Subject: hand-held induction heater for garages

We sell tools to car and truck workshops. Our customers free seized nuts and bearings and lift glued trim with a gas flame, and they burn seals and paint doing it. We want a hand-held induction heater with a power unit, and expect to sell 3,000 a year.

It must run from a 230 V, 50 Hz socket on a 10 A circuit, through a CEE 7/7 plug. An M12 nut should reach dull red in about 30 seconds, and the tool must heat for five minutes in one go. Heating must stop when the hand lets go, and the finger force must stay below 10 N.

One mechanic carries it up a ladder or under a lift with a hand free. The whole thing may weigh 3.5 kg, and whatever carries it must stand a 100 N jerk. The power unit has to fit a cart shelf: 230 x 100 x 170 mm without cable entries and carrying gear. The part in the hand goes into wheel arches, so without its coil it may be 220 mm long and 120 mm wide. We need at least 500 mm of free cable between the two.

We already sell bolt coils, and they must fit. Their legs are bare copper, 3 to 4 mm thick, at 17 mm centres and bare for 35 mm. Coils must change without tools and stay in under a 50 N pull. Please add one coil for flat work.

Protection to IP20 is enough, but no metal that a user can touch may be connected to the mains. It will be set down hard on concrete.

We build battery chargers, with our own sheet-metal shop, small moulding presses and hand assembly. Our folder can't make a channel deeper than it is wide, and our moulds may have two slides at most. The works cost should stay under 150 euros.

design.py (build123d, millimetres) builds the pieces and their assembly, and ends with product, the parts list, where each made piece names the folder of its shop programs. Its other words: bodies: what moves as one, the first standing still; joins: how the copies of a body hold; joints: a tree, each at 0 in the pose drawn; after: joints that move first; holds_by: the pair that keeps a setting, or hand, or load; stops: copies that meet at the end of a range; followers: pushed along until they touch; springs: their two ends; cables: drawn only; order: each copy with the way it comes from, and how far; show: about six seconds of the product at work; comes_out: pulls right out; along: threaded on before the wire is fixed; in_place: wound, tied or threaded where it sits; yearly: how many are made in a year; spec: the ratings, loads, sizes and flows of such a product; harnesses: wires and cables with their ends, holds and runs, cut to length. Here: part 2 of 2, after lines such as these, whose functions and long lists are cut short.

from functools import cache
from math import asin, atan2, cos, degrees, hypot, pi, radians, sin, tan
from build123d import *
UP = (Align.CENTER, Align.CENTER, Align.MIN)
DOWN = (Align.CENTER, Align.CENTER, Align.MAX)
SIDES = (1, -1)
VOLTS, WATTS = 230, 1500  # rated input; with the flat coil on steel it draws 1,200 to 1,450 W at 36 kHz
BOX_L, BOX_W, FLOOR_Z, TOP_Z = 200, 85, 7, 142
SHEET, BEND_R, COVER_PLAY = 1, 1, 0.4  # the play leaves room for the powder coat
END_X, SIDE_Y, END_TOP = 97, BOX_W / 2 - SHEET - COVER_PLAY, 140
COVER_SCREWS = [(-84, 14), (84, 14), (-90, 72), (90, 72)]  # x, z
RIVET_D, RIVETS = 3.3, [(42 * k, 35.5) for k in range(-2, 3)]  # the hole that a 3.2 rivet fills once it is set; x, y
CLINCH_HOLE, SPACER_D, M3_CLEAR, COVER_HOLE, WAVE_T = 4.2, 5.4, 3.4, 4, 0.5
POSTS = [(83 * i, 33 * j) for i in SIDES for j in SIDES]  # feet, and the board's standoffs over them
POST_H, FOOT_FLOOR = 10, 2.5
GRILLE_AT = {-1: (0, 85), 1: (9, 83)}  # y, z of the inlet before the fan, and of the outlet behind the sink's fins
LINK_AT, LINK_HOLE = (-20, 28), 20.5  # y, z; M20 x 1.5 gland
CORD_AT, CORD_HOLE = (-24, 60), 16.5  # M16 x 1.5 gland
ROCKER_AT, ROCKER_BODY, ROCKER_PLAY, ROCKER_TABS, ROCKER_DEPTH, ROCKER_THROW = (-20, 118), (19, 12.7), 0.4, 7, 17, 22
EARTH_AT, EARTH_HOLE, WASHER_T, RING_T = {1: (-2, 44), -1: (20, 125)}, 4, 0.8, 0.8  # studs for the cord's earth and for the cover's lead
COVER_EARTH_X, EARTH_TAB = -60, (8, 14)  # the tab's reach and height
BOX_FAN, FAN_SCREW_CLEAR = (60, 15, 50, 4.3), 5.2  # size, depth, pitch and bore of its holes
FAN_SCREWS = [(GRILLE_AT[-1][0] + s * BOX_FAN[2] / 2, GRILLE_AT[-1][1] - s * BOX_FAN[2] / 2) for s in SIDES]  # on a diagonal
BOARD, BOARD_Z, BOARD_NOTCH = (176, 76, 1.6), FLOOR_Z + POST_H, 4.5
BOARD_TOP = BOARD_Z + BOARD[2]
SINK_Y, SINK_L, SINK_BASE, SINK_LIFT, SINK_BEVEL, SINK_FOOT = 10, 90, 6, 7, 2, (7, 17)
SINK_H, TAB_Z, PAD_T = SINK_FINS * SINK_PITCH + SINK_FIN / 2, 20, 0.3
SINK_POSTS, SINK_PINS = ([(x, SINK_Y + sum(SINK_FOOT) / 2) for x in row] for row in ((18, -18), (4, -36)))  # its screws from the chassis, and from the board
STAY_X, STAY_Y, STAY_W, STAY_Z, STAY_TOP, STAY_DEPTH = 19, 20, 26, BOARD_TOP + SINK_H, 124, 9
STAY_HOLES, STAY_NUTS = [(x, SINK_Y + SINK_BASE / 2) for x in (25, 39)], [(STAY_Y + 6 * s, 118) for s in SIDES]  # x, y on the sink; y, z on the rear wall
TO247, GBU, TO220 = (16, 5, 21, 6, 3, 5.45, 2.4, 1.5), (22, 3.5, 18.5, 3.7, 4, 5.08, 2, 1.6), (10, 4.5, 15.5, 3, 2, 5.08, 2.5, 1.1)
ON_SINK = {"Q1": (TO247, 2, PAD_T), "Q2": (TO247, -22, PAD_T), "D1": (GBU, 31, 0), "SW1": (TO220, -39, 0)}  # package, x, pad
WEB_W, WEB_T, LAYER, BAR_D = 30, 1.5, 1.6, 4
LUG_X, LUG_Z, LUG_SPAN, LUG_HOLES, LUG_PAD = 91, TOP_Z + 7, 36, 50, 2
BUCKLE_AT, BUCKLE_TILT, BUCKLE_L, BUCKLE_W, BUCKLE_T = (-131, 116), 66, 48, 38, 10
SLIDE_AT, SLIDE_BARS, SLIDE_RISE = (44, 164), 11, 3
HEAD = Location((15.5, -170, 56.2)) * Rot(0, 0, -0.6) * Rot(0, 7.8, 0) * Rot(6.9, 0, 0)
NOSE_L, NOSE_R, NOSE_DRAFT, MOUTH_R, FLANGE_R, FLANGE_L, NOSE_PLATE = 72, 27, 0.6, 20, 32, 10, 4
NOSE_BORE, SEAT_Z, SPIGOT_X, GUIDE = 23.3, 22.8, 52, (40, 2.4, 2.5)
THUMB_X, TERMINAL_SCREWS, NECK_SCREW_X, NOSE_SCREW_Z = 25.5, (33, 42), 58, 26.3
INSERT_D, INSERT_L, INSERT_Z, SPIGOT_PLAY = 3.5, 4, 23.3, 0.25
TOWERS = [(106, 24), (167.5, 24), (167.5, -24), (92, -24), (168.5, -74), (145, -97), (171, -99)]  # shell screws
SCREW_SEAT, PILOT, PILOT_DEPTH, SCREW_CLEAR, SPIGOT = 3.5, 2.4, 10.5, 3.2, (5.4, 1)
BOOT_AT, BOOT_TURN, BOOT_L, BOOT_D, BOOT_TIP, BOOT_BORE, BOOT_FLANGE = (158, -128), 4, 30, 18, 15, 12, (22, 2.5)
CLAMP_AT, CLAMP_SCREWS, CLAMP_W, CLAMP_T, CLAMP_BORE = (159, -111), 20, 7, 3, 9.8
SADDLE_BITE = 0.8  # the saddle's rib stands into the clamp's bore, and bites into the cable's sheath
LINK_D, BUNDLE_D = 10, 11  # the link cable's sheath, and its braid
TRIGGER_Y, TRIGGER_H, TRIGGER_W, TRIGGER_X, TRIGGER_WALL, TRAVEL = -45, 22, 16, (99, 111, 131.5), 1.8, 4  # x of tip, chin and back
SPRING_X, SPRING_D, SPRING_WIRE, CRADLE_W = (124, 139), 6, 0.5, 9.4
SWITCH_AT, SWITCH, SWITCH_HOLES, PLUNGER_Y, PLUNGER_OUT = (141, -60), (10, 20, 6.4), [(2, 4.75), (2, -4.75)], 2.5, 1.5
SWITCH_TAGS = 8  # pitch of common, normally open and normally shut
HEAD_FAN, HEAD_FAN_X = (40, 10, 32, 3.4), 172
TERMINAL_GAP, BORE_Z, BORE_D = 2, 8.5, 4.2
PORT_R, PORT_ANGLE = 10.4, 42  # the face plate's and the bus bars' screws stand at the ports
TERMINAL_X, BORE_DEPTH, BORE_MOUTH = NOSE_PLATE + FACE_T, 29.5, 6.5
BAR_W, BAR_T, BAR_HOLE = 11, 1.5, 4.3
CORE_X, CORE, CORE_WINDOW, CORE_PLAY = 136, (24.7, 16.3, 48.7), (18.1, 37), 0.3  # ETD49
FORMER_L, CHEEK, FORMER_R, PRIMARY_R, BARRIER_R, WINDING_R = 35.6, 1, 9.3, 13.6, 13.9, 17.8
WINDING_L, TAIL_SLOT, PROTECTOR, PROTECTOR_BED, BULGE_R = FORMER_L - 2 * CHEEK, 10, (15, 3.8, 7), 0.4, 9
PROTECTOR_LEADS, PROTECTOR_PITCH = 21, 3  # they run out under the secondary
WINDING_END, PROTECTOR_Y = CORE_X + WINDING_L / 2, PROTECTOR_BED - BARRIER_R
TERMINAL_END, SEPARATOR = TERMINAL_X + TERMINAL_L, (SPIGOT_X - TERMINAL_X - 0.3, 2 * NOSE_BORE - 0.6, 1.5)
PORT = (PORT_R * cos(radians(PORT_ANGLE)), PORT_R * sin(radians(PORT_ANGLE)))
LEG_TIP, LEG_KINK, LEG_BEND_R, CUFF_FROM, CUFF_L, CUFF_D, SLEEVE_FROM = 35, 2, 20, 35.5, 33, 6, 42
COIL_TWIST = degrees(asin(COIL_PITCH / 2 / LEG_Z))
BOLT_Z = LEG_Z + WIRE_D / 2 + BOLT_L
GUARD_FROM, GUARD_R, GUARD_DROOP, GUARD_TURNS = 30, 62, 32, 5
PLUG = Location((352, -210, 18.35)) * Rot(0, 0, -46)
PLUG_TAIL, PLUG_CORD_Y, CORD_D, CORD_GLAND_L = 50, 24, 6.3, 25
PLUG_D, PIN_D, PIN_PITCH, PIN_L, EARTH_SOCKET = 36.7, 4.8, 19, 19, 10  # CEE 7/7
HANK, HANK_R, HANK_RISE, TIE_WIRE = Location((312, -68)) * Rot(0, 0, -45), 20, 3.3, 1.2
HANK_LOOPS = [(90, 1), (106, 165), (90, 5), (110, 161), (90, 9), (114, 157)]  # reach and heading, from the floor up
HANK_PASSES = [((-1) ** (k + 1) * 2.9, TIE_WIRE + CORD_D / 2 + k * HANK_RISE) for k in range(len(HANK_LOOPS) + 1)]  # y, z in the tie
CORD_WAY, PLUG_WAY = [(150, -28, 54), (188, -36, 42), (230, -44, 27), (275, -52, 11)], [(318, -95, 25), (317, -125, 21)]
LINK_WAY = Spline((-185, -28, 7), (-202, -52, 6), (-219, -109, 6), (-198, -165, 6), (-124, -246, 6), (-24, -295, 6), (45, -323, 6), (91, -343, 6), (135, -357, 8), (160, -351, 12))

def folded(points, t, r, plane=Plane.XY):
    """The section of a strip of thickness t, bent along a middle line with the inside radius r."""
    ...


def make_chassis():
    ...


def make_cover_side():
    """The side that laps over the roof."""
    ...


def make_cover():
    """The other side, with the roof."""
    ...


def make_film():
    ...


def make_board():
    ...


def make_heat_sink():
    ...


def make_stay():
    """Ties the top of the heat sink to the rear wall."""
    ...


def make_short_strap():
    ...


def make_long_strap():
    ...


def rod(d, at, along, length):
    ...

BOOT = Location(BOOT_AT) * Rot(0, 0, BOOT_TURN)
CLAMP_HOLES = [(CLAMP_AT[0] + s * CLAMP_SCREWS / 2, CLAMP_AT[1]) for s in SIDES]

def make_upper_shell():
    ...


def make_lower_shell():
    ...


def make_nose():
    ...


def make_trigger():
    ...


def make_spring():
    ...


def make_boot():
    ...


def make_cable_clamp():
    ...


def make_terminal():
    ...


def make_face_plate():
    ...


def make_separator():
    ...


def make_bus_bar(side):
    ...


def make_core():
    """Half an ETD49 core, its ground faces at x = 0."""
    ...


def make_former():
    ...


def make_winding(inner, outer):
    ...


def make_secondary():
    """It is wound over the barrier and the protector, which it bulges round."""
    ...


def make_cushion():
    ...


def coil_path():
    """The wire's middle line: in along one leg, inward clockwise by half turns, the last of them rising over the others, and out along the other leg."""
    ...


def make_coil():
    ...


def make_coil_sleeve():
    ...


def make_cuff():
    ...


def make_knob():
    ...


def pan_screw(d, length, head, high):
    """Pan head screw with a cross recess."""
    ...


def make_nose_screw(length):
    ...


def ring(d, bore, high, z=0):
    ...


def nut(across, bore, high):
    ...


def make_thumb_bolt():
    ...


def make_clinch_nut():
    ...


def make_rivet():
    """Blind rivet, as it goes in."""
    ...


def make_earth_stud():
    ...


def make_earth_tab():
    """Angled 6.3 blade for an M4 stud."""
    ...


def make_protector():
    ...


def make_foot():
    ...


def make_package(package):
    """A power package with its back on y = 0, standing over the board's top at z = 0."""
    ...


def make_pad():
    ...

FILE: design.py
def make_fan(size, depth, pitch, bore):
    """Frame of an axial fan that draws in at z = 0."""
    with BuildPart() as frame:
        with BuildSketch():
            RectangleRounded(size, size, 4)
            Circle(size / 2 - 1, mode=Mode.SUBTRACT)
            with GridLocations(pitch, pitch, 2, 2):
                Circle(bore / 2, mode=Mode.SUBTRACT)
        extrude(amount=depth)
        with BuildSketch(Plane.XY.offset(depth)):
            Circle(size / 4)
            Rectangle(size - 1, 2.5)
            Rectangle(2.5, size - 1)
        extrude(amount=-1.5)
        with Locations((0, 0, depth)):
            Cylinder(2, depth - 3, align=DOWN)
    return frame.part


def make_fan_rotor(size, depth):
    with BuildPart() as rotor:
        with Locations((0, 0, depth / 2 - 0.5)):
            Cylinder(size / 4, depth - 3)
            with PolarLocations(size * 0.33, 7):
                Box(size * 0.2, depth - 1, 0.8, rotation=(35, 0, 0))
        with Locations((0, 0, 2.95)):
            Cylinder(2.04, depth, align=UP, mode=Mode.SUBTRACT)
    return rotor.part


def make_rocker():
    with BuildPart() as rocker:
        Box(*ROCKER_BODY, 11, align=DOWN)
        Box(21, 15, 2, align=UP)
        with BuildSketch(Plane.XZ):  # barbs
            Polygon((-10.1, -SHEET), (-9.4, -6), (9.4, -6), (10.1, -SHEET), align=None)
        extrude(amount=5, both=True)
        Box(16.2, 10.1, 11, mode=Mode.SUBTRACT)
        with Locations((0, 0, -ROCKER_DEPTH)), GridLocations(ROCKER_TABS, 0, 2, 1):
            Box(0.8, 4.8, 7, align=UP)
    return rocker.part


def make_rocker_key():
    with BuildPart() as key:
        with BuildSketch(Plane.XZ):
            Circle(8)
            Polygon((-9, -2), (9, -2), (9, 6.3), (0, 2.5), (-9, 2.6), align=None, mode=Mode.INTERSECT)
        extrude(amount=5, both=True)
    return key.part


def make_switch():
    with BuildPart() as switch:
        Box(*SWITCH)
        with Locations(*SWITCH_HOLES):
            Hole(1.2)
        with Locations((SWITCH[0] / 2, 0)), GridLocations(0, SWITCH_TAGS, 1, 3):
            Box(6, 0.5, 2.5)
        with Locations((-SWITCH[0] / 2, PLUNGER_Y)):
            Box(8, 2.1, 3.1, mode=Mode.SUBTRACT)
    return switch.part


def make_plunger():
    with BuildPart() as plunger:
        with Locations((-SWITCH[0] / 2 - PLUNGER_OUT, PLUNGER_Y)):
            Box(4, 2, 3, align=(Align.MIN, Align.CENTER, Align.CENTER))
    return plunger.part


def gland(thread, across, length, bore, tip):
    """A cable gland along z, its thread below z = 0."""
    with BuildPart(mode=Mode.PRIVATE) as body:
        Cylinder(thread / 2, 8, align=DOWN)
        Cylinder(across / 2 - 1, length * 0.7, align=UP)
        for z, high in ((0, 3.5), (7, length * 0.7 - 7)):
            with BuildSketch(Plane.XY.offset(z)):
                RegularPolygon(across / 2, 6, major_radius=False)
            extrude(amount=high)
        with Locations((0, 0, length * 0.7)):
            Cone(across / 2, tip / 2, length * 0.3, align=UP)
        Hole(bore / 2)
    return body.part


def guard_at(angle):
    """A place along the drooping bend guard, in the gland's frame."""
    return Pos(0, -GUARD_R, GUARD_FROM) * Rot(angle, 0, 0) * Pos(0, GUARD_R, 0)


def make_link_gland():
    with BuildPart() as part:
        add(gland(20, 24, GUARD_FROM + 2, CLAMP_BORE, 19))
        with BuildLine(mode=Mode.PRIVATE):
            path = Spline(*[(guard_at(1 + GUARD_DROOP * k / (12 * GUARD_TURNS)) * Rot(0, 0, 30 * k) * Pos(0, -7.9, 0)).position for k in range(12 * GUARD_TURNS + 2)])
        with BuildSketch(Plane(path @ 0, z_dir=path % 0)):
            Circle(2.1)
        sweep(path=path)
        with Locations(guard_at(GUARD_DROOP)):
            Cylinder(9, 8, align=UP)
            Cylinder(BUNDLE_D / 2 + 0.5, 8, align=UP, mode=Mode.SUBTRACT)
    return part.part


def make_lug():
    """Footman loop on its plate."""
    high = LUG_Z - TOP_Z
    with BuildPart() as lug:
        with BuildLine():
            FilletPolyline((0, -LUG_SPAN / 2, 0), (0, -LUG_SPAN / 2, high), (0, LUG_SPAN / 2, high), (0, LUG_SPAN / 2, 0), radius=BAR_D * 0.7)
        with BuildSketch(), Locations((0, -LUG_SPAN / 2)):
            Circle(BAR_D / 2)
        sweep()
        with BuildSketch():
            SlotCenterToCenter(LUG_HOLES, 9, rotation=90)
            with GridLocations(0, LUG_HOLES, 1, 2):
                Circle(M3_CLEAR / 2, mode=Mode.SUBTRACT)
        extrude(amount=LUG_PAD)
    return lug.part


def web_frame(side, bars):
    """Two cheeks of the given outline with the bars that the webbing runs round."""
    for s in SIDES:
        extrude(Plane.XZ.offset(s * (WEB_W / 2 + 0.5)) * side, (BUCKLE_W - WEB_W - 1) / 2, dir=(0, -s, 0))
    with Locations(*[(x, 0, z) for x, z in bars]):
        Cylinder(BAR_D / 2, WEB_W + 2, rotation=(90, 0, 0))


def make_slide():
    bars = [(-SLIDE_BARS, SLIDE_RISE), (0, 0), (SLIDE_BARS, SLIDE_RISE)]
    with BuildSketch() as side:
        SlotArc(Edge.make_three_point_arc(*bars), BAR_D + 1)
    with BuildPart() as slide:
        web_frame(side.sketch, bars)
    return slide.part


def make_buckle():
    with BuildSketch() as side:
        with Locations((BUCKLE_L / 2, 0)):
            RectangleRounded(BUCKLE_L + 10, BUCKLE_T, 2.5)
    with BuildPart() as buckle:
        web_frame(side.sketch, [(0, 0), (BUCKLE_L, 0)])
        with BuildSketch(Plane.XZ):
            Polygon((6, -3), (6, 2), (11, BUCKLE_T / 2), (BUCKLE_L - 22, BUCKLE_T / 2), (BUCKLE_L - 11, -1), (BUCKLE_L - 11, -BUCKLE_T / 2), (8, -BUCKLE_T / 2), align=None)
        extrude(amount=WEB_W / 2 + 1, both=True)
        with Locations(*[(18, s * (BUCKLE_W / 2 + 5)) for s in SIDES]):
            Cylinder(11, BUCKLE_T, mode=Mode.SUBTRACT)
        with BuildSketch(), Locations(*[(18, s * (BUCKLE_W / 2 - 5)) for s in SIDES]):
            Ellipse(9, 5)
        extrude(amount=3, both=True)
    return buckle.part


def make_plug():
    """Angled CEE 7/7 plug: its face at y = 0, the cord leaving toward -x."""
    with BuildPart() as plug:
        with BuildSketch(Plane.XZ):
            Circle(PLUG_D / 2)
            with GridLocations(0, PLUG_D, 1, 2), GridLocations(11, 0, 2, 1):  # the key's flanks
                Rectangle(7, 4, mode=Mode.SUBTRACT)
        extrude(amount=-18)
        with BuildSketch(Plane.XZ.offset(-18)):
            Circle(PLUG_D / 2 - 3)
        extrude(amount=-14, taper=8)
        with Locations((-PLUG_TAIL + 20, PLUG_CORD_Y, 0)):
            Box(PLUG_TAIL - 20, 11, 13, align=(Align.MIN, Align.CENTER, Align.CENTER))
        add(rod(8.5, (-PLUG_TAIL, PLUG_CORD_Y, 0), (1, 0, 0), 23))
        add([rod(11 + k / 2, (-PLUG_TAIL + 4 * k, PLUG_CORD_Y, 0), (1, 0, 0), 2.4) for k in range(5)])
        add([rod(PIN_D, (0, 0, s * PIN_PITCH / 2), (0, 1, 0), 8) for s in SIDES] + [rod(5, (EARTH_SOCKET, 0, 0), (0, 1, 0), 14), make_plug_earth()], mode=Mode.SUBTRACT)
    return plug.part


def make_plug_pin():
    with BuildPart() as pin:
        add(rod(PIN_D, (0, 8, 0), (0, -1, 0), PIN_L + 8))
        fillet(pin.edges().sort_by(Axis.Y)[0], 2)
    return pin.part


def make_plug_earth():
    """The earth plate with its socket hole, and the strip that runs through the plug and forms both side contacts."""
    with BuildPart() as strip:
        with BuildSketch(Plane.XZ):
            with Locations((EARTH_SOCKET, 0)):
                Rectangle(15, 11)
                Circle(2.5, mode=Mode.SUBTRACT)
        extrude(amount=0.5)
        side = [(13, -0.2), (PLUG_D / 2, -0.2), (PLUG_D / 2, 15.5)]
        extrude(folded(side + [(-x, y) for x, y in side[::-1]], 0.5, 0.5), 2.25, both=True)
    return strip.part


def make_twist_tie():
    y, low, top = HANK_PASSES[1][0], HANK_PASSES[0][1], HANK_PASSES[-1][1]
    r = CORD_D / 2 + TIE_WIRE / 2 - 0.2  # drawn tight into the jacket
    with BuildPart() as tie:
        with BuildLine(Plane.YZ):
            FilletPolyline((-y - r, low - r), (y + r, low - r), (y + r, top + r), (-y - r, top + r), radius=r, close=True)
        with BuildSketch(Plane.XZ), Locations((0, low - r)):
            Circle(TIE_WIRE / 2)
        sweep()
        add(rod(2 * TIE_WIRE, (-1, 0, top + r + TIE_WIRE / 2), (1, 0.3, 0), 17))  # the twisted ends
    return tie.part


# Places
def place(frame, *point):
    return list((frame * Pos(*point)).position)


def head(*point):
    return place(HEAD, *point)


def way(*direction, frame=HEAD):
    return list((frame * Pos(*direction)).position - frame.position)


HALVES = [HEAD, HEAD * Rot(180, 0, 0)]
COIL = HEAD * Rot(90 - COIL_TWIST, 0, 0)


def on_wall(end, at, out=0):
    """On the outside of an end wall, z pointing out and y up."""
    return Plane((end * (END_X + out), *at), x_dir=(0, end, 0), z_dir=(end, 0, 0)).location


def on_sink(ref, out=0):
    _, x, pad = ON_SINK[ref]
    return Pos(x, SINK_Y - pad - out, BOARD_TOP)


def cuff_place(end):
    along = CUFF_FROM / coil_path().length
    return COIL * Plane(coil_path() @ (1 - along if end else along), x_dir=coil_path() % (1 - along if end else along) * (-1 if end else 1), z_dir=(0, 0, 1)).location


FLIP = Rot(180, 0, 0)
LINK_GLAND, CORD_GLAND = on_wall(-1, LINK_AT), on_wall(1, CORD_AT)
GUARD_TIP = LINK_GLAND * guard_at(GUARD_DROOP)
BOX_FAN_AT = on_wall(-1, GRILLE_AT[-1], -SHEET) * FLIP
HEAD_FAN_AT = HEAD * Pos(HEAD_FAN_X + HEAD_FAN[1], 0, 0) * Rot(0, -90, 0)
STUDS = [on_wall(end, at) * FLIP for end, at in EARTH_AT.items()] + [Pos(COVER_EARTH_X, 0, TOP_Z) * FLIP]
BOBBIN = HEAD * Pos(CORE_X, 0, 0) * Rot(0, 90, 0)
BARS = {s: HEAD * Rot(s * PORT_ANGLE - 90, 0, 0) for s in SIDES}  # both on one side of the core, so that the turns are whole
CUSHIONS = [Pos(CORE_X + s * CORE[0] / 2, 0, CORE[2] / 2) for s in SIDES] + [Pos(HEAD_FAN_X + HEAD_FAN[1] / 2, 0, HEAD_FAN[0] / 2) * Rot(0, 0, 90)]
LUG_SCREWS = [(i * LUG_X, j * LUG_HOLES / 2) for i in SIDES for j in SIDES]

if __name__ == "__main__":
    m3x6, m3x8, m3x10, m3x20 = (pan_screw(3, length, 5.6, 2.4) for length in (6, 8, 10, 20))
    m4x10, face_screw, tapping, fan_screw = pan_screw(4, 10, 8, 3.1), pan_screw(2.5, 8, 5, 2.1), pan_screw(2.9, 13, 5.5, 2.4), pan_screw(4.8, 13, 9.1, 4)
    spacer, m3_washer, m4_washer = ring(SPACER_D, 3.2, POST_H), ring(7, 3.2, WAVE_T), ring(9, 4.3, WAVE_T)
    stud, earth_washer, earth_nut = make_earth_stud(), ring(8, 4.3, WASHER_T), nut(7, 4, 3.2)
    clinch, standoff, insert, foot, lug = make_clinch_nut(), ring(CLINCH_HOLE, 3, POST_H), ring(INSERT_D, 2.5, INSERT_L, -INSERT_L), make_foot(), make_lug()
    igbt, pad, nose_screw, neck_screw, bolt, knob = make_package(TO247), make_pad(), make_nose_screw(8), make_nose_screw(6), make_thumb_bolt(), make_knob()
    terminal, core, cuff, plug_pin, cushion, rivet = make_terminal(), make_core(), make_cuff(), make_plug_pin(), make_cushion(), make_rivet()
    assembly = Compound(children=[
        Location() * make_chassis(),  # Chassis-1
        Location() * make_cover(),  # Cover-1
        Location() * make_cover_side(),  # Cover side-1
        *[Pos(*at, TOP_Z + SHEET) * rivet for at in RIVETS],  # Cover rivet
        *[Pos(x, s * (SIDE_Y - SHEET), z) * Rot(90 * s, 0, 0) * clinch for s in SIDES for x, z in COVER_SCREWS],  # Clinch nut
        *[Pos(*at, TOP_Z - SHEET) * FLIP * clinch for at in LUG_SCREWS],  # Clinch nut
        *[on_wall(1, at, -2 * SHEET) * FLIP * clinch for at in STAY_NUTS],  # Clinch nut
        *[Pos(x, s * BOX_W / 2, z) * Rot(-90 * s, 0, 0) * m3x6 for s in SIDES for x, z in COVER_SCREWS],  # Cover screw
        *[Pos(*at, FLOOR_Z) * standoff for at in POSTS],  # Standoff
        *[Pos(*at, FLOOR_Z) * spacer for at in SINK_POSTS],  # Sink spacer
        *[Pos(*at, 0) * foot for at in POSTS],  # Foot
        *[Pos(*at, FLOOR_Z - FOOT_FLOOR) * FLIP * m3x6 for at in POSTS],  # Foot screw
        Pos(0, 0, FLOOR_Z + SHEET) * make_film(),  # Insulating film-1
        Pos(0, 0, BOARD_Z) * make_board(),  # Inverter board-1
        *[Pos(*at, BOARD_TOP) * m3x6 for at in POSTS],  # Board screw
        Pos(0, SINK_Y, BOARD_TOP) * make_heat_sink(),  # Heat sink-1
        *[Pos(*at, FLOOR_Z) * FLIP * m3_washer for at in SINK_POSTS],  # Sink washer
        *[Pos(*at, FLOOR_Z - WAVE_T) * FLIP * m3x20 for at in SINK_POSTS],  # Sink screw
        *[Pos(*at, BOARD_Z) * FLIP * m3x8 for at in SINK_PINS],  # Sink foot screw
        Location() * make_stay(),  # Sink stay-1
        *[Pos(*at, STAY_Z + SHEET) * m3x8 for at in STAY_HOLES],  # Stay screw
        *[on_wall(1, at) * m3x8 for at in STAY_NUTS],  # Stay screw
        *[on_sink(ref) * igbt for ref in ("Q1", "Q2")],  # IGBT
        *[on_sink(ref, -PAD_T) * pad for ref in ("Q1", "Q2")],  # Thermal pad
        on_sink("D1") * make_package(GBU),  # Bridge rectifier-1
        on_sink("SW1") * make_package(TO220),  # Thermal switch-1
        *[on_sink(ref, part[0][1]) * Pos(0, 0, TAB_Z) * Rot(90, 0, 0) * m3_washer for ref, part in ON_SINK.items()],  # Tab washer
        *[on_sink(ref, part[0][1] + WAVE_T) * Pos(0, 0, TAB_Z) * Rot(90, 0, 0) * m3x10 for ref, part in ON_SINK.items()],  # Tab screw
        BOX_FAN_AT * make_fan(*BOX_FAN),  # Box fan-1
        BOX_FAN_AT * make_fan_rotor(*BOX_FAN[:2]),  # Box fan rotor-1
        *[on_wall(-1, at) * fan_screw for at in FAN_SCREWS],  # Fan screw
        on_wall(1, ROCKER_AT) * make_rocker(),  # Rocker switch-1
        on_wall(1, ROCKER_AT) * make_rocker_key(),  # Rocker key-1
        *[at * stud for at in STUDS],  # Earth stud
        *[at * Pos(0, 0, SHEET) * earth_washer for at in STUDS],  # Earth washer
        *[at * Pos(0, 0, SHEET + WASHER_T + RING_T) * earth_nut for at in STUDS],  # Earth nut
        STUDS[2] * Pos(0, 0, SHEET + WASHER_T) * make_earth_tab(),  # Earth tab-1
        LINK_GLAND * make_link_gland(),  # Link gland-1
        on_wall(-1, LINK_AT, -SHEET) * FLIP * nut(26, 20, 5),  # Link gland nut-1
        CORD_GLAND * gland(16, 19, CORD_GLAND_L, CORD_D, 15),  # Cord gland-1
        on_wall(1, CORD_AT, -SHEET) * FLIP * nut(22, 16, 5),  # Cord gland nut-1
        PLUG * make_plug(),  # Mains plug-1
        *[PLUG * Pos(0, 0, s * PIN_PITCH / 2) * plug_pin for s in SIDES],  # Plug pin
        PLUG * make_plug_earth(),  # Plug earth-1
        HANK * make_twist_tie(),  # Twist tie-1
        *[Pos(s * LUG_X, 0, TOP_Z) * lug for s in SIDES],  # Strap lug
        *[Pos(*at, TOP_Z + LUG_PAD) * m3x6 for at in LUG_SCREWS],  # Lug screw
        Location() * make_short_strap(),  # Short strap-1
        Location() * make_long_strap(),  # Long strap-1
        Pos(BUCKLE_AT[0], 0, BUCKLE_AT[1]) * Rot(0, BUCKLE_TILT, 0) * make_buckle(),  # Buckle-1
        Pos(SLIDE_AT[0], 0, SLIDE_AT[1]) * make_slide(),  # Strap slide-1
        HEAD * make_lower_shell(),  # Lower shell-1
        HEAD * make_upper_shell(),  # Upper shell-1
        *[HEAD * Pos(*at, -SCREW_SEAT) * FLIP * tapping for at in TOWERS],  # Shell screw
        *[half * Pos(NECK_SCREW_X, 0, INSERT_Z) * insert for half in HALVES],  # Neck insert
        HEAD * make_nose(),  # Nose-1
        *[half * Pos(x, 0, NOSE_SCREW_Z) * nose_screw for half in HALVES for x in TERMINAL_SCREWS],  # Nose screw
        *[half * Pos(NECK_SCREW_X, 0, NOSE_SCREW_Z) * neck_screw for half in HALVES],  # Neck screw
        HEAD * Pos(TRIGGER_X[2], TRIGGER_Y) * make_trigger(),  # Trigger-1
        HEAD * Pos(SPRING_X[0], TRIGGER_Y) * Rot(0, 90, 0) * make_spring(),  # Trigger spring-1
        HEAD * Pos(SWITCH_AT) * make_switch(),  # Microswitch-1
        HEAD * Pos(SWITCH_AT) * make_plunger(),  # Microswitch plunger-1
        HEAD * BOOT * Rot(0, 0, -90) * make_boot(),  # Boot-1
        HEAD * Pos(CLAMP_AT) * make_cable_clamp(),  # Cable clamp-1
        *[HEAD * Pos(*at, CLAMP_T) * tapping for at in CLAMP_HOLES],  # Clamp screw
        HEAD_FAN_AT * make_fan(*HEAD_FAN),  # Head fan-1
        HEAD_FAN_AT * make_fan_rotor(*HEAD_FAN[:2]),  # Head fan rotor-1
        *[half * terminal for half in HALVES],  # Terminal
        HEAD * Pos(TERMINAL_X, 0, -TERMINAL_GAP / 2) * make_separator(),  # Separator-1
        HEAD * make_face_plate(),  # Face plate-1
        *[half * Pos(NOSE_PLATE, *PORT) * Rot(0, -90, 0) * face_screw for half in HALVES],  # Face screw
        BARS[1] * make_bus_bar(1),  # Bus bar-1
        BARS[-1] * make_bus_bar(-1),  # Long bus bar-1
        *[at * Pos(TERMINAL_END + BAR_T, 0, PORT_R) * Rot(0, 90, 0) * m4_washer for at in BARS.values()],  # Bar washer
        *[at * Pos(TERMINAL_END + BAR_T + WAVE_T, 0, PORT_R) * Rot(0, 90, 0) * m4x10 for at in BARS.values()],  # Bar screw
        *[HEAD * Pos(CORE_X, 0, 0) * Rot(0, 0, turn) * core for turn in (0, 180)],  # Ferrite core
        HEAD * Pos(CORE_X, 0, 0) * make_former(),  # Coil former-1
        BOBBIN * make_winding(FORMER_R, PRIMARY_R),  # Primary winding-1
        BOBBIN * make_winding(PRIMARY_R, BARRIER_R),  # Barrier-1
        BOBBIN * make_secondary(),  # Secondary winding-1
        HEAD * Pos(CORE_X, PROTECTOR_Y, 0) * make_protector(),  # Thermal protector-1
        *[half * at * cushion for at in CUSHIONS for half in HALVES],  # Cushion
        *[half * Pos(THUMB_X, 0, BOLT_Z) * bolt for half in HALVES],  # Thumb bolt
        *[half * Pos(THUMB_X, 0, BOLT_Z) * knob for half in HALVES],  # Knob
        COIL * make_coil(),  # Work coil-1
        COIL * make_coil_sleeve(),  # Coil sleeve-1
        *[cuff_place(end) * cuff for end in (0, 1)],  # Cuff
    ])


def copies(name, last, first=1):
    return [f"{name}-{k}" for k in range(first, last + 1)]


def put(names, source, travel=60):
    return {"put": [names] if isinstance(names, str) else names, "from": list(source), "travel": travel}


def made(folder, material, finish, **more):
    return {"folder": folder, "material": material, "finish": finish, **more}


def unit(name, material, finish, **more):
    return {"bought": name, "material": material, "finish": finish, **more}


def thread(male, d, pitch, z0, z1):
    return [{"male": male, "d": d, "pitch": pitch, "from": [0, 0, z0], "to": [0, 0, z1]}]


def hank():
    """The cord's way through its tie, with a loop between each pass and the next."""
    route = ["tie 0"]
    for k, (reach, heading) in enumerate(HANK_LOOPS):
        loop = HANK * Rot(0, 0, heading) * Pos(reach - HANK_R, 0, HANK_PASSES[k][1] + HANK_RISE / 2)
        route += [round(2 * hypot(reach - HANK_R, HANK_R) + pi * HANK_R), *[place(loop * Rot(0, 0, a), HANK_R, 0, 0) for a in range(-105, 106, 35)], f"tie {k + 1}"]
    return route


X, Y, Z, NX, NY, NZ = (1, 0, 0), (0, 1, 0), (0, 0, 1), (-1, 0, 0), (0, -1, 0), (0, 0, -1)
AHEAD, BEHIND, ABOVE, BELOW = way(*NX), way(*X), way(*Z), way(*NZ)
NYLON, GREY, BLACK = "PA6-GF30 V0", "#2f3231 plastic", "black plastic"
BOX_FAN_NAME, HEAD_FAN_NAME = "fan 60 x 60 x 15, 12 V 1 W", "fan 40 x 40 x 10, 12 V 0.6 W"
SWITCH_NAME, ROCKER_NAME = "subminiature microswitch 20 x 10 x 6.4, 3 A", "mains rocker switch 19 x 13, 10 A 250 V"
CORD_SET = "moulded angled plug CEE 7/7, 16 A 250 V"
LINK_CORES = [("SW", "2.5 mm2 brown", 15), ("MID", "2.5 mm2 grey", 15), ("GND", "0.34 mm2 black", 0.05), ("+12V", "0.34 mm2 red", 0.05),
              ("+12V", "0.34 mm2 blue", 0.01), ("TRIG", "0.34 mm2 white", 0.01)]
LINK_PINS = [("power.1", "splice.1"), ("power.2", "splice.2"), ("signal.1", "fan.2"), ("signal.2", "fan.1"), ("signal.3", "protector.1"), ("signal.4", "switch.2")]

product = {
    "name": "Handheld induction heater with power unit",
    "yearly": 3000,
    "pieces": {
        "Chassis": made("chassis", "steel DC01", "black paint"),
        "Cover": made("cover", "steel DC01", "black paint"),
        "Cover side": made("cover_side", "steel DC01", "black paint"),
        "Insulating film": made("insulating_film", "polyester film", "white plastic"),
        "Inverter board": made("inverter_board", "FR4", "green"),
        "Heat sink": made("heat_sink", "aluminium 6063-T6", "aluminium"),
        "Sink stay": made("sink_stay", "galvanised steel DX51D", "zinc steel"),
        "Short strap": made("short_strap", "fabric", "black fabric"),
        "Long strap": made("long_strap", "fabric", "black fabric"),
        "Lower shell": made("lower_shell", NYLON, GREY),
        "Upper shell": made("upper_shell", NYLON, GREY),
        "Nose": made("nose", NYLON, GREY),
        "Trigger": made("trigger", "acetal (POM)", "#f0302c plastic"),
        "Trigger spring": made("trigger_spring", "stainless steel 304", "stainless steel"),
        "Boot": made("boot", "TPE", "black rubber"),
        "Cable clamp": made("cable_clamp", NYLON, GREY),
        "Terminal": made("terminal", "aluminium 6063-T6", "nickel"),
        "Face plate": made("face_plate", "ceramic steatite", "white"),
        "Separator": made("separator", "mica sheet", "white"),
        "Bus bar": made("bus_bar", "copper ETP", "tin"),
        "Long bus bar": made("long_bus_bar", "copper ETP", "tin"),
        "Primary winding": made("primary_winding", "copper winding", "copper"),
        "Secondary winding": made("secondary_winding", "copper winding", "copper"),
        "Cushion": made("cushion", "foam", "grey foam"),
        "Knob": made("knob", "bakelite", BLACK),
        "Work coil": made("work_coil", "copper ETP", "copper"),
        "Cover rivet": unit("steel blind rivet 3.2 x 6, domed head", "mild steel S235", "black paint"),
        "Clinch nut": {"bought": "CLINCH M3"},
        "Standoff": {"bought": "STANDOFF M3x10"},
        "Sink spacer": unit("self-clinching spacer, unthreaded, 5.4 x 3.2 x 10", "free-cutting steel 11SMnPb30", "zinc steel"),
        "Earth tab": unit("angled blade terminal 6.3 for an M4 stud", "brass C260", "tin"),
        "Earth stud": {"bought": "STUD M4x12"},
        "Earth washer": unit("toothed lock washer DIN 6798 A4.3", "spring steel", "zinc steel"),
        "Earth nut": {"bought": "ISO4032 M4"},
        **{name: {"bought": "ISO7045 M3x6"} for name in ("Cover screw", "Foot screw", "Board screw")},
        "Lug screw": {"bought": "ISO7045 M3x6", "finish": "blackened steel"},
        "Sink screw": {"bought": "ISO7045 M3x20"},
        **{name: {"bought": "ISO7045 M3x8"} for name in ("Sink foot screw", "Stay screw")},
        **{name: {"bought": "DIN137 M3"} for name in ("Sink washer", "Tab washer")},
        "Tab screw": {"bought": "ISO7045 M3x10"},
        "Bar washer": {"bought": "DIN137 M4"},
        "Bar screw": {"bought": "ISO7045 M4x10"},
        "Fan screw": {"bought": "TAPPING 4.8x13", "finish": "blackened steel"},
        **{name: {"bought": "TAPPING 2.9x13"} for name in ("Shell screw", "Clamp screw")},
        "Nose screw": {"bought": "ISO10642 M2.5x8", "finish": "zinc steel"},
        "Face screw": {"bought": "ISO7045 M2.5x8"},
        "Neck screw": {"bought": "ISO10642 M2.5x6", "finish": "zinc steel"},
        "Neck insert": {"bought": "INSERT M2.5x4"},
        "Thumb bolt": {"bought": "ISO4017 M5x30"},
        "Foot": unit("screw-on rubber foot 15 x 7", "rubber", "black rubber"),
        "IGBT": unit("fast IGBT with diode, TO-247, 650 V 30 A, gate charge 70 nC", "epoxy moulding compound", BLACK, grams=6),
        "Thermal pad": unit("insulating thermal pad TO-247, 0.3 thick", "silicone", "grey rubber"),
        "Bridge rectifier": unit("bridge rectifier GBU, 800 V 15 A", "epoxy moulding compound", BLACK, grams=4),
        "Thermal switch": unit("thermal cut-out TO-220, opens at 85 C", "PBT-GF30", BLACK, grams=2),
        "Thermal protector": unit("bimetal winding protector with leads, opens at 120 C", "PBT-GF30", "white plastic", grams=1),
        "Box fan": unit(BOX_FAN_NAME, "PBT-GF30", BLACK, grams=22),
        "Box fan rotor": unit(BOX_FAN_NAME, "PBT-GF30", BLACK, grams=13),
        "Head fan": unit(HEAD_FAN_NAME, "PBT-GF30", BLACK, grams=9),
        "Head fan rotor": unit(HEAD_FAN_NAME, "PBT-GF30", BLACK, grams=5),
        "Rocker switch": unit(ROCKER_NAME, "PA6", BLACK, grams=3),
        "Rocker key": unit(ROCKER_NAME, "PA6", "red plastic", grams=1),
        "Microswitch": unit(SWITCH_NAME, "PBT-GF30", BLACK, grams=2),
        "Microswitch plunger": unit(SWITCH_NAME, "acetal (POM)", "red plastic"),
        "Link gland": unit("cable gland M20 x 1.5 with spiral bend guard", "PA6", BLACK, threads=thread(True, 20, 1.5, 0, -8)),
        "Link gland nut": unit("gland locknut M20 x 1.5", "PA6", BLACK, threads=thread(False, 20, 1.5, 0, 5)),
        "Cord gland": {"bought": "GLAND M16", "finish": BLACK},
        "Cord gland nut": unit("gland locknut M16 x 1.5", "PA6", BLACK, threads=thread(False, 16, 1.5, 0, 5)),
        "Mains plug": unit(CORD_SET, "PVC", BLACK),
        "Plug pin": unit(CORD_SET, "brass C360", "nickel"),
        "Plug earth": unit(CORD_SET, "brass C260", "nickel"),
        "Twist tie": unit("twist tie, coated wire", "PVC", BLACK, flexible=True),
        "Strap lug": unit("footman loop for 30 mm webbing", "mild steel S235", "black paint"),
        "Buckle": unit("side-release buckle for 30 mm webbing", "acetal (POM)", BLACK),
        "Strap slide": unit("three-bar slide for 30 mm webbing", "acetal (POM)", BLACK),
        "Ferrite core": unit("ferrite core half ETD49/25/16, N87", "ferrite MnZn", "dark grey", grams=62),
        "Coil former": unit("coil former ETD49, without pins", "PBT-GF30 V0", BLACK),
        "Barrier": unit("self-adhesive polyimide tape, 0.06 thick", "polyimide film", "#c8781e plastic"),
        "Coil sleeve": unit("braided glass-fibre sleeving, 4 mm bore", "fabric", "white fabric", flexible=True),
        "Cuff": unit("heat-shrink tube 6 mm", "LDPE", BLACK, flexible=True),
    },
    "bodies": {
        "frame": ["Chassis-1"],
        "rocker": ["Rocker key-1"],
        "trigger": ["Trigger-1"],
        "plunger": ["Microswitch plunger-1"],
        "upper thumbscrew": ["Thumb bolt-1", "Knob-1"],
        "lower thumbscrew": ["Thumb bolt-2", "Knob-2"],
        "coil": ["Work coil-1", "Coil sleeve-1", "Cuff-1", "Cuff-2"],
        "box rotor": ["Box fan rotor-1"],
        "head rotor": ["Head fan rotor-1"],
    },
    "joins": [
        *[[name, "Chassis-1", "press"] for name in copies("Clinch nut", 8) + copies("Standoff", 4) + copies("Sink spacer", 2) + copies("Earth stud", 2)],
        *[[name, "Cover-1", "press"] for name in copies("Clinch nut", 12, 9) + ["Earth stud-3"]],
        *[[name, part, "press"] for name in copies("Cover rivet", len(RIVETS)) for part in ("Cover-1", "Cover side-1")],  # set, they fill their holes
        *[[name, "Sink stay-1", "press"] for name in copies("Clinch nut", 14, 13)],
        ["Insulating film-1", "Chassis-1", "glue"],
        ["Rocker switch-1", "Chassis-1", "snap"],
        *[[name, "Inverter board-1", "solder"] for name in ("IGBT-1", "IGBT-2", "Bridge rectifier-1", "Thermal switch-1")],
        ["Short strap-1", "Strap lug-1", "tie"], ["Long strap-1", "Strap lug-2", "tie"],
        ["Short strap-1", "Buckle-1", "sew"], ["Long strap-1", "Strap slide-1", "sew"],
        ["Neck insert-1", "Upper shell-1", "press"], ["Neck insert-2", "Lower shell-1", "press"],  # knurled, and sunk in hot
        # Varnish holds the windings, tape, protector and former together
        *[[name, "Coil former-1", "glue"] for name in ("Primary winding-1", "Secondary winding-1", "Ferrite core-1", "Ferrite core-2")],
        ["Barrier-1", "Primary winding-1", "glue"], ["Secondary winding-1", "Barrier-1", "glue"], ["Thermal protector-1", "Barrier-1", "glue"],
        ["Ferrite core-1", "Ferrite core-2", "glue"], ["Separator-1", "Terminal-2", "glue"],
        *[[f"Cushion-{2 * k + n}", name, "glue"] for k, name in enumerate(("Ferrite core-1", "Ferrite core-2", "Head fan-1")) for n in (1, 2)],
        # Each bar is soldered to its tinned end of the taped litz, in a jig that sets the terminals' distance from the core
        *[[name, "Secondary winding-1", "solder"] for name in ("Bus bar-1", "Long bus bar-1")],
        *[[f"Knob-{k}", f"Thumb bolt-{k}", "overmould"] for k in (1, 2)],
        *[[cuff, name, "press"] for cuff in copies("Cuff", 2) for name in ("Work coil-1", "Coil sleeve-1")],  # shrunk on with heat
    ],
    "joints": [
        {"name": "rocker", "type": "hinge", "on": "frame", "moves": "rocker", "at": [END_X, *ROCKER_AT], "axis": Z, "range": [0, ROCKER_THROW],
         "holds_by": ["Rocker key-1", "Rocker switch-1"]},
        {"name": "trigger", "type": "slide", "on": "frame", "moves": "trigger", "at": head(TRIGGER_X[2], TRIGGER_Y, 0), "axis": BEHIND, "range": [0, TRAVEL]},
        {"name": "plunger", "type": "slide", "on": "frame", "moves": "plunger", "at": head(SWITCH_AT[0] - SWITCH[0] / 2, SWITCH_AT[1] + PLUNGER_Y, 0),
         "axis": BEHIND, "range": [0, PLUNGER_OUT]},
        *[{"name": name, "type": "screw", "on": "frame", "moves": name, "at": head(THUMB_X, 0, s * SEAT_Z), "axis": way(0, 0, s), "pitch": 0.8, "range": [0, 16 * 360],
           "comes_out": True, "holds_by": [bolt_name, "Work coil-1"]} for name, s, bolt_name in zip(("upper thumbscrew", "lower thumbscrew"), SIDES, copies("Thumb bolt", 2))],
        {"name": "coil", "type": "slide", "on": "frame", "moves": "coil", "at": head(LEG_TIP, 0, 0), "axis": AHEAD, "range": [0, 45], "comes_out": True,
         "after": {"upper thumbscrew": 360, "lower thumbscrew": 360}, "holds_by": ["Thumb bolt-1", "Work coil-1"]},  # each bolt holds one leg
        {"name": "box fan", "type": "hinge", "on": "frame", "moves": "box rotor", "at": list(BOX_FAN_AT.position), "axis": list(X)},
        {"name": "head fan", "type": "hinge", "on": "frame", "moves": "head rotor", "at": list(HEAD_FAN_AT.position), "axis": BEHIND},
    ],
    "stops": [{"joint": "trigger", "at": at, "between": ["Trigger-1", "Lower shell-1"]} for at in (0, TRAVEL)],
    "followers": [{"joint": "plunger", "between": ["Microswitch plunger-1", "Trigger-1"], "toward": -1}],
    "springs": [{"copy": "Trigger spring-1", "from": ["trigger", head(SPRING_X[0], TRIGGER_Y, 0)], "to": ["frame", head(SPRING_X[1], TRIGGER_Y, 0)]}],
    "order": [
        {"put": ["Chassis-1"]},
        # Nuts, standoffs, spacers and studs are clinched into chassis and cover before the powder coat
        put(copies("Clinch nut", 4), NY, 10), put(copies("Clinch nut", 8, 5), Y, 10), put(copies("Standoff", 4) + copies("Sink spacer", 2), NZ, 20),
        put("Earth stud-1", X, 20), put("Earth stud-2", NX, 20),
        put(copies("Foot", 4), NZ, 20), put(copies("Foot screw", 4), NZ, 20),
        {"put": ["Insulating film-1"], "path": [[0, 0, POST_H + 1], [-5, 0, 0], [0, 0, 70], [10, 0, 0], [0, 0, 70]]}, put("Link gland-1", NX), put("Link gland nut-1", X, 12),
        {"group": "power stage", "steps": [
            {"put": ["Heat sink-1"]}, put(copies("Thermal pad", 2), NY), put(copies("IGBT", 2) + ["Bridge rectifier-1", "Thermal switch-1"], NY),
            put(copies("Tab washer", 4), NY), put(copies("Tab screw", 4), NY), put("Inverter board-1", NZ), put(copies("Sink foot screw", 2), NZ, 20)]},
        {"put": ["@power stage"], "path": [[0, 0, 70], [5, 0, 0], [0, 0, 80]]}, put(copies("Board screw", 4), Z, 15), put(copies("Sink washer", 2), NZ, 20), put(copies("Sink screw", 2), NZ, 20),
        {"group": "stay", "steps": [{"put": ["Sink stay-1"]}, put(copies("Clinch nut", 14, 13), NX, 10)]},
        put("@stay", Z), put(copies("Stay screw", 2), Z, 15), put(copies("Stay screw", 4, 3), X, 15),
        put("Cord gland-1", X), put("Cord gland nut-1", NX, 12), put(["Rocker switch-1", "Rocker key-1"], X),
        {"put": ["Box fan-1", "Box fan rotor-1"], "path": [[15, 0, 0], [0, 0, 100]]}, put(copies("Fan screw", 2), NX, 20),
        put("Earth washer-1", NX, 15), put(["Mains plug-1", "Plug pin-1", "Plug pin-2", "Plug earth-1"], Z), {"put": ["Twist tie-1"], "in_place": "tied"}, put("Earth nut-1", NX, 15),
        put("Earth washer-2", X, 15), put("Earth nut-2", X, 15),
        {"group": "terminals", "steps": [
            {"put": ["Terminal-2"]}, put("Separator-1", ABOVE), put("Face plate-1", AHEAD), put("Face screw-2", AHEAD, 15), put("Terminal-1", ABOVE), put("Face screw-1", AHEAD, 15),
            put(["Bus bar-1", "Long bus bar-1"], BEHIND), put(copies("Bar washer", 2), BEHIND, 15), put(copies("Bar screw", 2), BEHIND, 15)]},
        {"group": "transformer", "steps": [
            {"put": ["Coil former-1"]}, *[{"put": [name], "in_place": "wound"} for name in ("Primary winding-1", "Barrier-1")],
            put("Thermal protector-1", way(*NY)), {"put": ["Secondary winding-1"], "in_place": "wound"}, put("Ferrite core-1", BEHIND), put("Ferrite core-2", AHEAD),
            put("@terminals", way(*Y)), put(["Cushion-1", "Cushion-3"], ABOVE), put(["Cushion-2", "Cushion-4"], BELOW)]},
        {"group": "head fan", "steps": [{"put": ["Head fan-1", "Head fan rotor-1"]}, put("Cushion-5", ABOVE), put("Cushion-6", BELOW)]},
        put("Lower shell-1", Z), put("Neck insert-2", BELOW, 8), put("@transformer", ABOVE),
        put("@head fan", ABOVE), put(["Microswitch-1", "Microswitch plunger-1"], ABOVE), put("Trigger-1", ABOVE), put("Trigger spring-1", ABOVE),
        put("Boot-1", ABOVE), put("Cable clamp-1", ABOVE), put(copies("Clamp screw", 2), ABOVE),
        {"group": "upper shell", "steps": [{"put": ["Upper shell-1"]}, put("Neck insert-1", ABOVE, 8)]}, put("@upper shell", ABOVE),
        put(copies("Shell screw", len(TOWERS)), BELOW), put("Nose-1", AHEAD, 80), put(copies("Nose screw", 2) + ["Neck screw-1"], ABOVE), put(copies("Nose screw", 4, 3) + ["Neck screw-2"], BELOW),
        # The sleeve goes on the straight wire, before it is bent
        {"group": "coil", "steps": [{"put": ["Work coil-1"]}, {"put": ["Coil sleeve-1"], "in_place": "threaded"}, {"put": copies("Cuff", 2), "in_place": "threaded"}]},
        put("@coil", AHEAD),
        # Each knob is moulded on its bolt, not pushed on
        *[step for k, source in ((1, ABOVE), (2, BELOW)) for step in (
            {"group": f"thumbscrew {k}", "steps": [{"put": [f"Thumb bolt-{k}"]}, put(f"Knob-{k}", source)]}, put(f"@thumbscrew {k}", source))],
        {"group": "cover", "steps": [{"put": ["Cover-1"]}, put("Cover side-1", Z, 150), put(copies("Cover rivet", len(RIVETS)), Z, 20),
                                     put(copies("Clinch nut", 12, 9), NZ, 10), put("Earth stud-3", Z, 20),
                                     put("Earth washer-3", NZ, 15), put("Earth tab-1", NZ, 15), put("Earth nut-3", NZ, 15), put(copies("Strap lug", 2), Z), put(copies("Lug screw", 4), Z)]},
        put("@cover", Z, 150), put(copies("Cover screw", 4), Y), put(copies("Cover screw", 8, 5), NY),
        put(["Strap slide-1", "Buckle-1"], Z), {"put": ["Long strap-1"], "in_place": "threaded"}, {"put": ["Short strap-1"], "in_place": "threaded"},
    ],

    "harnesses": [
        {"name": "Mains", "after": "Twist tie-1",
         "ends": {"plug": {"on": "Mains plug-1", "by": "mould", "at": place(PLUG, -PLUG_TAIL, PLUG_CORD_Y, 0), "out": way(*NX, frame=PLUG)},
                  "cores": {"by": "strip", "at": place(CORD_GLAND, 0, 0, -18), "along": NX},
                  "earth": {"on": "Earth stud-1", "by": "ring M4", "at": place(STUDS[0], 0, 0, SHEET + WASHER_T), "out": Z, "row": NX},
                  "rocker": {"on": "Rocker switch-1", "by": "spade 4.8", "at": [END_X - ROCKER_DEPTH + 5, *ROCKER_AT], "out": NX, "row": Y, "pitch": ROCKER_TABS},
                  "board": {"board": "Inverter board-1", "ref": "J1", "fitted_in_place": True}},
         "holds": {"gland": {"by": "Cord gland-1", "at": place(CORD_GLAND, 0, 0, 12), "along": X}, "fork": {"at": [50, -16, 64], "along": NX},
                   **{f"tie {k}": {"by": "Twist tie-1", "at": place(HANK, 0, *at), "along": way(*X, frame=HANK)} for k, at in enumerate(HANK_PASSES)}},
         "runs": [["cores", 30, "gland", 218, *CORD_WAY, *hank(), 100, *PLUG_WAY, "plug"],
                  {"via": ["cores", 32, "fork", 70, "rocker"], "cover": "sleeve"}, {"via": ["fork", 29, "board"], "cover": "sleeve"}, ["cores", 125, [48, -4, 84], "earth"]],
         "cables": [{"kind": "3x1.0 mains cable H05VV-F", "d": CORD_D, "from": "plug", "to": "cores",
                     "cores": [["LINE", "1", "1", "brown", 6.5], ["N", "2", "2", "blue", 6.5], ["PE", "3", "3", "green-yellow", 0]]}],
         "wires": [["LINE", "cores.1", "rocker.1", "1.0 mm2 brown", 6.5], ["L_IN", "rocker.2", "board.1", "1.0 mm2 brown", 6.5],
                   ["N", "cores.2", "board.2", "1.0 mm2 blue", 6.5], ["PE", "cores.3", "earth.1", "1.0 mm2 green-yellow", 0]]},
        {"name": "Cover earth", "after": "Earth washer-2",
         "ends": {"chassis": {"on": "Earth stud-2", "by": "ring M4", "at": place(STUDS[1], 0, 0, SHEET + WASHER_T), "out": NY, "row": X},
                  "cover": {"on": "Earth tab-1", "by": "spade 6.3", "at": place(STUDS[2], EARTH_TAB[0], 0, EARTH_TAB[1] - 4), "out": NZ, "row": Y}},
         "runs": [["chassis", 130, "cover"]],
         "wires": [["PE", "chassis.1", "cover.1", "1.0 mm2 green-yellow", 0]]},
        {"name": "Box fan", "after": "Fan screw-1",
         "ends": {"fan": {"on": "Box fan-1", "by": "lead", "at": [SHEET + BOX_FAN[1] - END_X, BOX_FAN[0] / 2 - 3, GRILLE_AT[-1][1] - 12], "out": X, "row": Z},
                  "board": {"board": "Inverter board-1", "ref": "J4"}},
         "runs": [["fan", 62, "board"]],
         "wires": [["+12V", "board.1", "fan.1", "AWG26 red", 0.09], ["GND", "board.2", "fan.2", "AWG26 black", 0.09]]},
        {"name": "Link", "after": "Boot-1",
         "ends": {"power": {"board": "Inverter board-1", "ref": "J2", "out": NX}, "signal": {"board": "Inverter board-1", "ref": "J3", "fitted_in_place": True},
                  "primary": {"on": "Primary winding-1", "by": "lead", "at": head(WINDING_END, -(FORMER_R + PRIMARY_R) / 2, 0), "out": BEHIND, "row": ABOVE, "pitch": 4,
                              "fitted_in_place": True},
                  "box cores": {"by": "strip", "at": place(LINK_GLAND, 0, 0, -10), "along": X},
                  "head cores": {"by": "strip", "at": head(CLAMP_AT[0], -98, 0), "along": way(*Y)},
                  "splice": {"by": "splice", "at": head(CLAMP_AT[0], -55, 0), "along": way(*Y), "row": ABOVE, "pitch": 7},
                  "protector": {"on": "Thermal protector-1", "by": "solder", "at": head(CORE_X + PROTECTOR_LEADS, PROTECTOR_Y - PROTECTOR[1] / 2, 0), "out": way(0.28, -0.96, 0), "row": ABOVE,
                                "pitch": PROTECTOR_PITCH},
                  "switch": {"on": "Microswitch-1", "by": "solder", "at": head(SWITCH_AT[0] + SWITCH[0] / 2 + 3, SWITCH_AT[1] + SWITCH_TAGS / 2, 0), "out": way(0.8, -0.6, 0), "row": way(*Y), "pitch": SWITCH_TAGS},
                  "fan": {"on": "Head fan-1", "by": "lead", "at": head(HEAD_FAN_X, 3.5 - HEAD_FAN[0] / 2, 0), "out": AHEAD, "row": ABOVE}},
         # Gland and clamp take the pull; guard and boot only guide, and the cable lies as it is led
         "holds": {"gland": {"by": "Link gland-1", "at": place(LINK_GLAND, 0, 0, 15), "along": X},
                   "guard": {"by": "Link gland-1", "at": place(GUARD_TIP, 0, 0, 4), "along": way(*Z, frame=GUARD_TIP)},
                   "boot": {"by": "Boot-1", "at": place(HEAD * BOOT, 0, 5 - BOOT_L, 0), "along": way(*Y, frame=HEAD * BOOT)},
                   "clamp": {"by": "Cable clamp-1", "at": head(*CLAMP_AT, SADDLE_BITE / 2), "along": way(*Y), "after": "Clamp screw-1"},
                   "head fork": {"at": head(CLAMP_AT[0], -84, 0), "along": way(*Y)}},
         "runs": [["box cores", 18.3, "power"], ["box cores", 36, "signal"],
                  {"via": ["box cores", 25, "gland", 53.5, *[place(LINK_GLAND * guard_at(a), 0, 0, 0) for a in (0, GUARD_DROOP / 2)], "guard",
                           616, *[list(LINK_WAY @ (k / 40)) for k in range(41)], "boot", 42, "clamp"], "cover": "red braid"},
                  ["clamp", 13, "head cores", 14, "head fork", 30, "splice", 55, "primary"], ["head fork", 31, "switch"],
                  ["head fork", 75, head(161, -60, -8), head(159, -42, -7), head(160, -28, -2), "protector"], ["head fork", 79, head(156, -55, 8), head(156, -36, 6), "fan"]],
         "cables": [{"kind": "2x2.5 + 4x0.34 rubber-sheathed flexible cable, all cores 1000 V", "d": LINK_D, "from": "box cores", "to": "head cores",
                     "cores": [[net, str(k), str(k), *core] for k, (net, *core) in enumerate(LINK_CORES, 1)]}],
         "wires": [*[wire for k, ((net, size, amps), (start, end)) in enumerate(zip(LINK_CORES, LINK_PINS), 1)
                     for wire in ([net, start, f"box cores.{k}", size, amps], [net, f"head cores.{k}", end, size, amps])],
                   *[[net, f"splice.{k}", f"primary.{k}", "1.5 mm2 PTFE yellow", 15] for k, net in ((1, "SW"), (2, "MID"))],
                   ["READY", "protector.2", "switch.1", "AWG22 PTFE blue", 0.01]]},
    ],
    "spec": {"volts": VOLTS, "watts": WATTS, "ip": 20, "grams": 2500, "mates": [["Mains plug-1", "CEE 7/7"]],
             "work": [{"drive": "trigger", "by": "finger", "out": "plunger", "travel": 1, "newtons": 1.5}],
             "loads": [{"on": name, "newtons": 50, "way": Z} for name in copies("Strap lug", 2)] + [{"on": "Work coil-1", "newtons": 50, "way": AHEAD, "at": head(0, 0, 0)}]},
    "show": [
        {"move": {"upper thumbscrew": 720, "lower thumbscrew": 720}, "seconds": 0.8}, {"move": {"coil": 45}, "seconds": 0.7}, {"move": {"coil": 0}, "seconds": 0.7},
        {"move": {"upper thumbscrew": 0, "lower thumbscrew": 0}, "seconds": 0.8}, {"move": {"rocker": ROCKER_THROW}, "seconds": 0.3},
        *[{"move": {"trigger": at, "box fan": 720 * k, "head fan": 1080 * k}, "seconds": 0.7, "steady": True} for k, at in enumerate((0, TRAVEL, TRAVEL, 0), 1)],
    ],
}
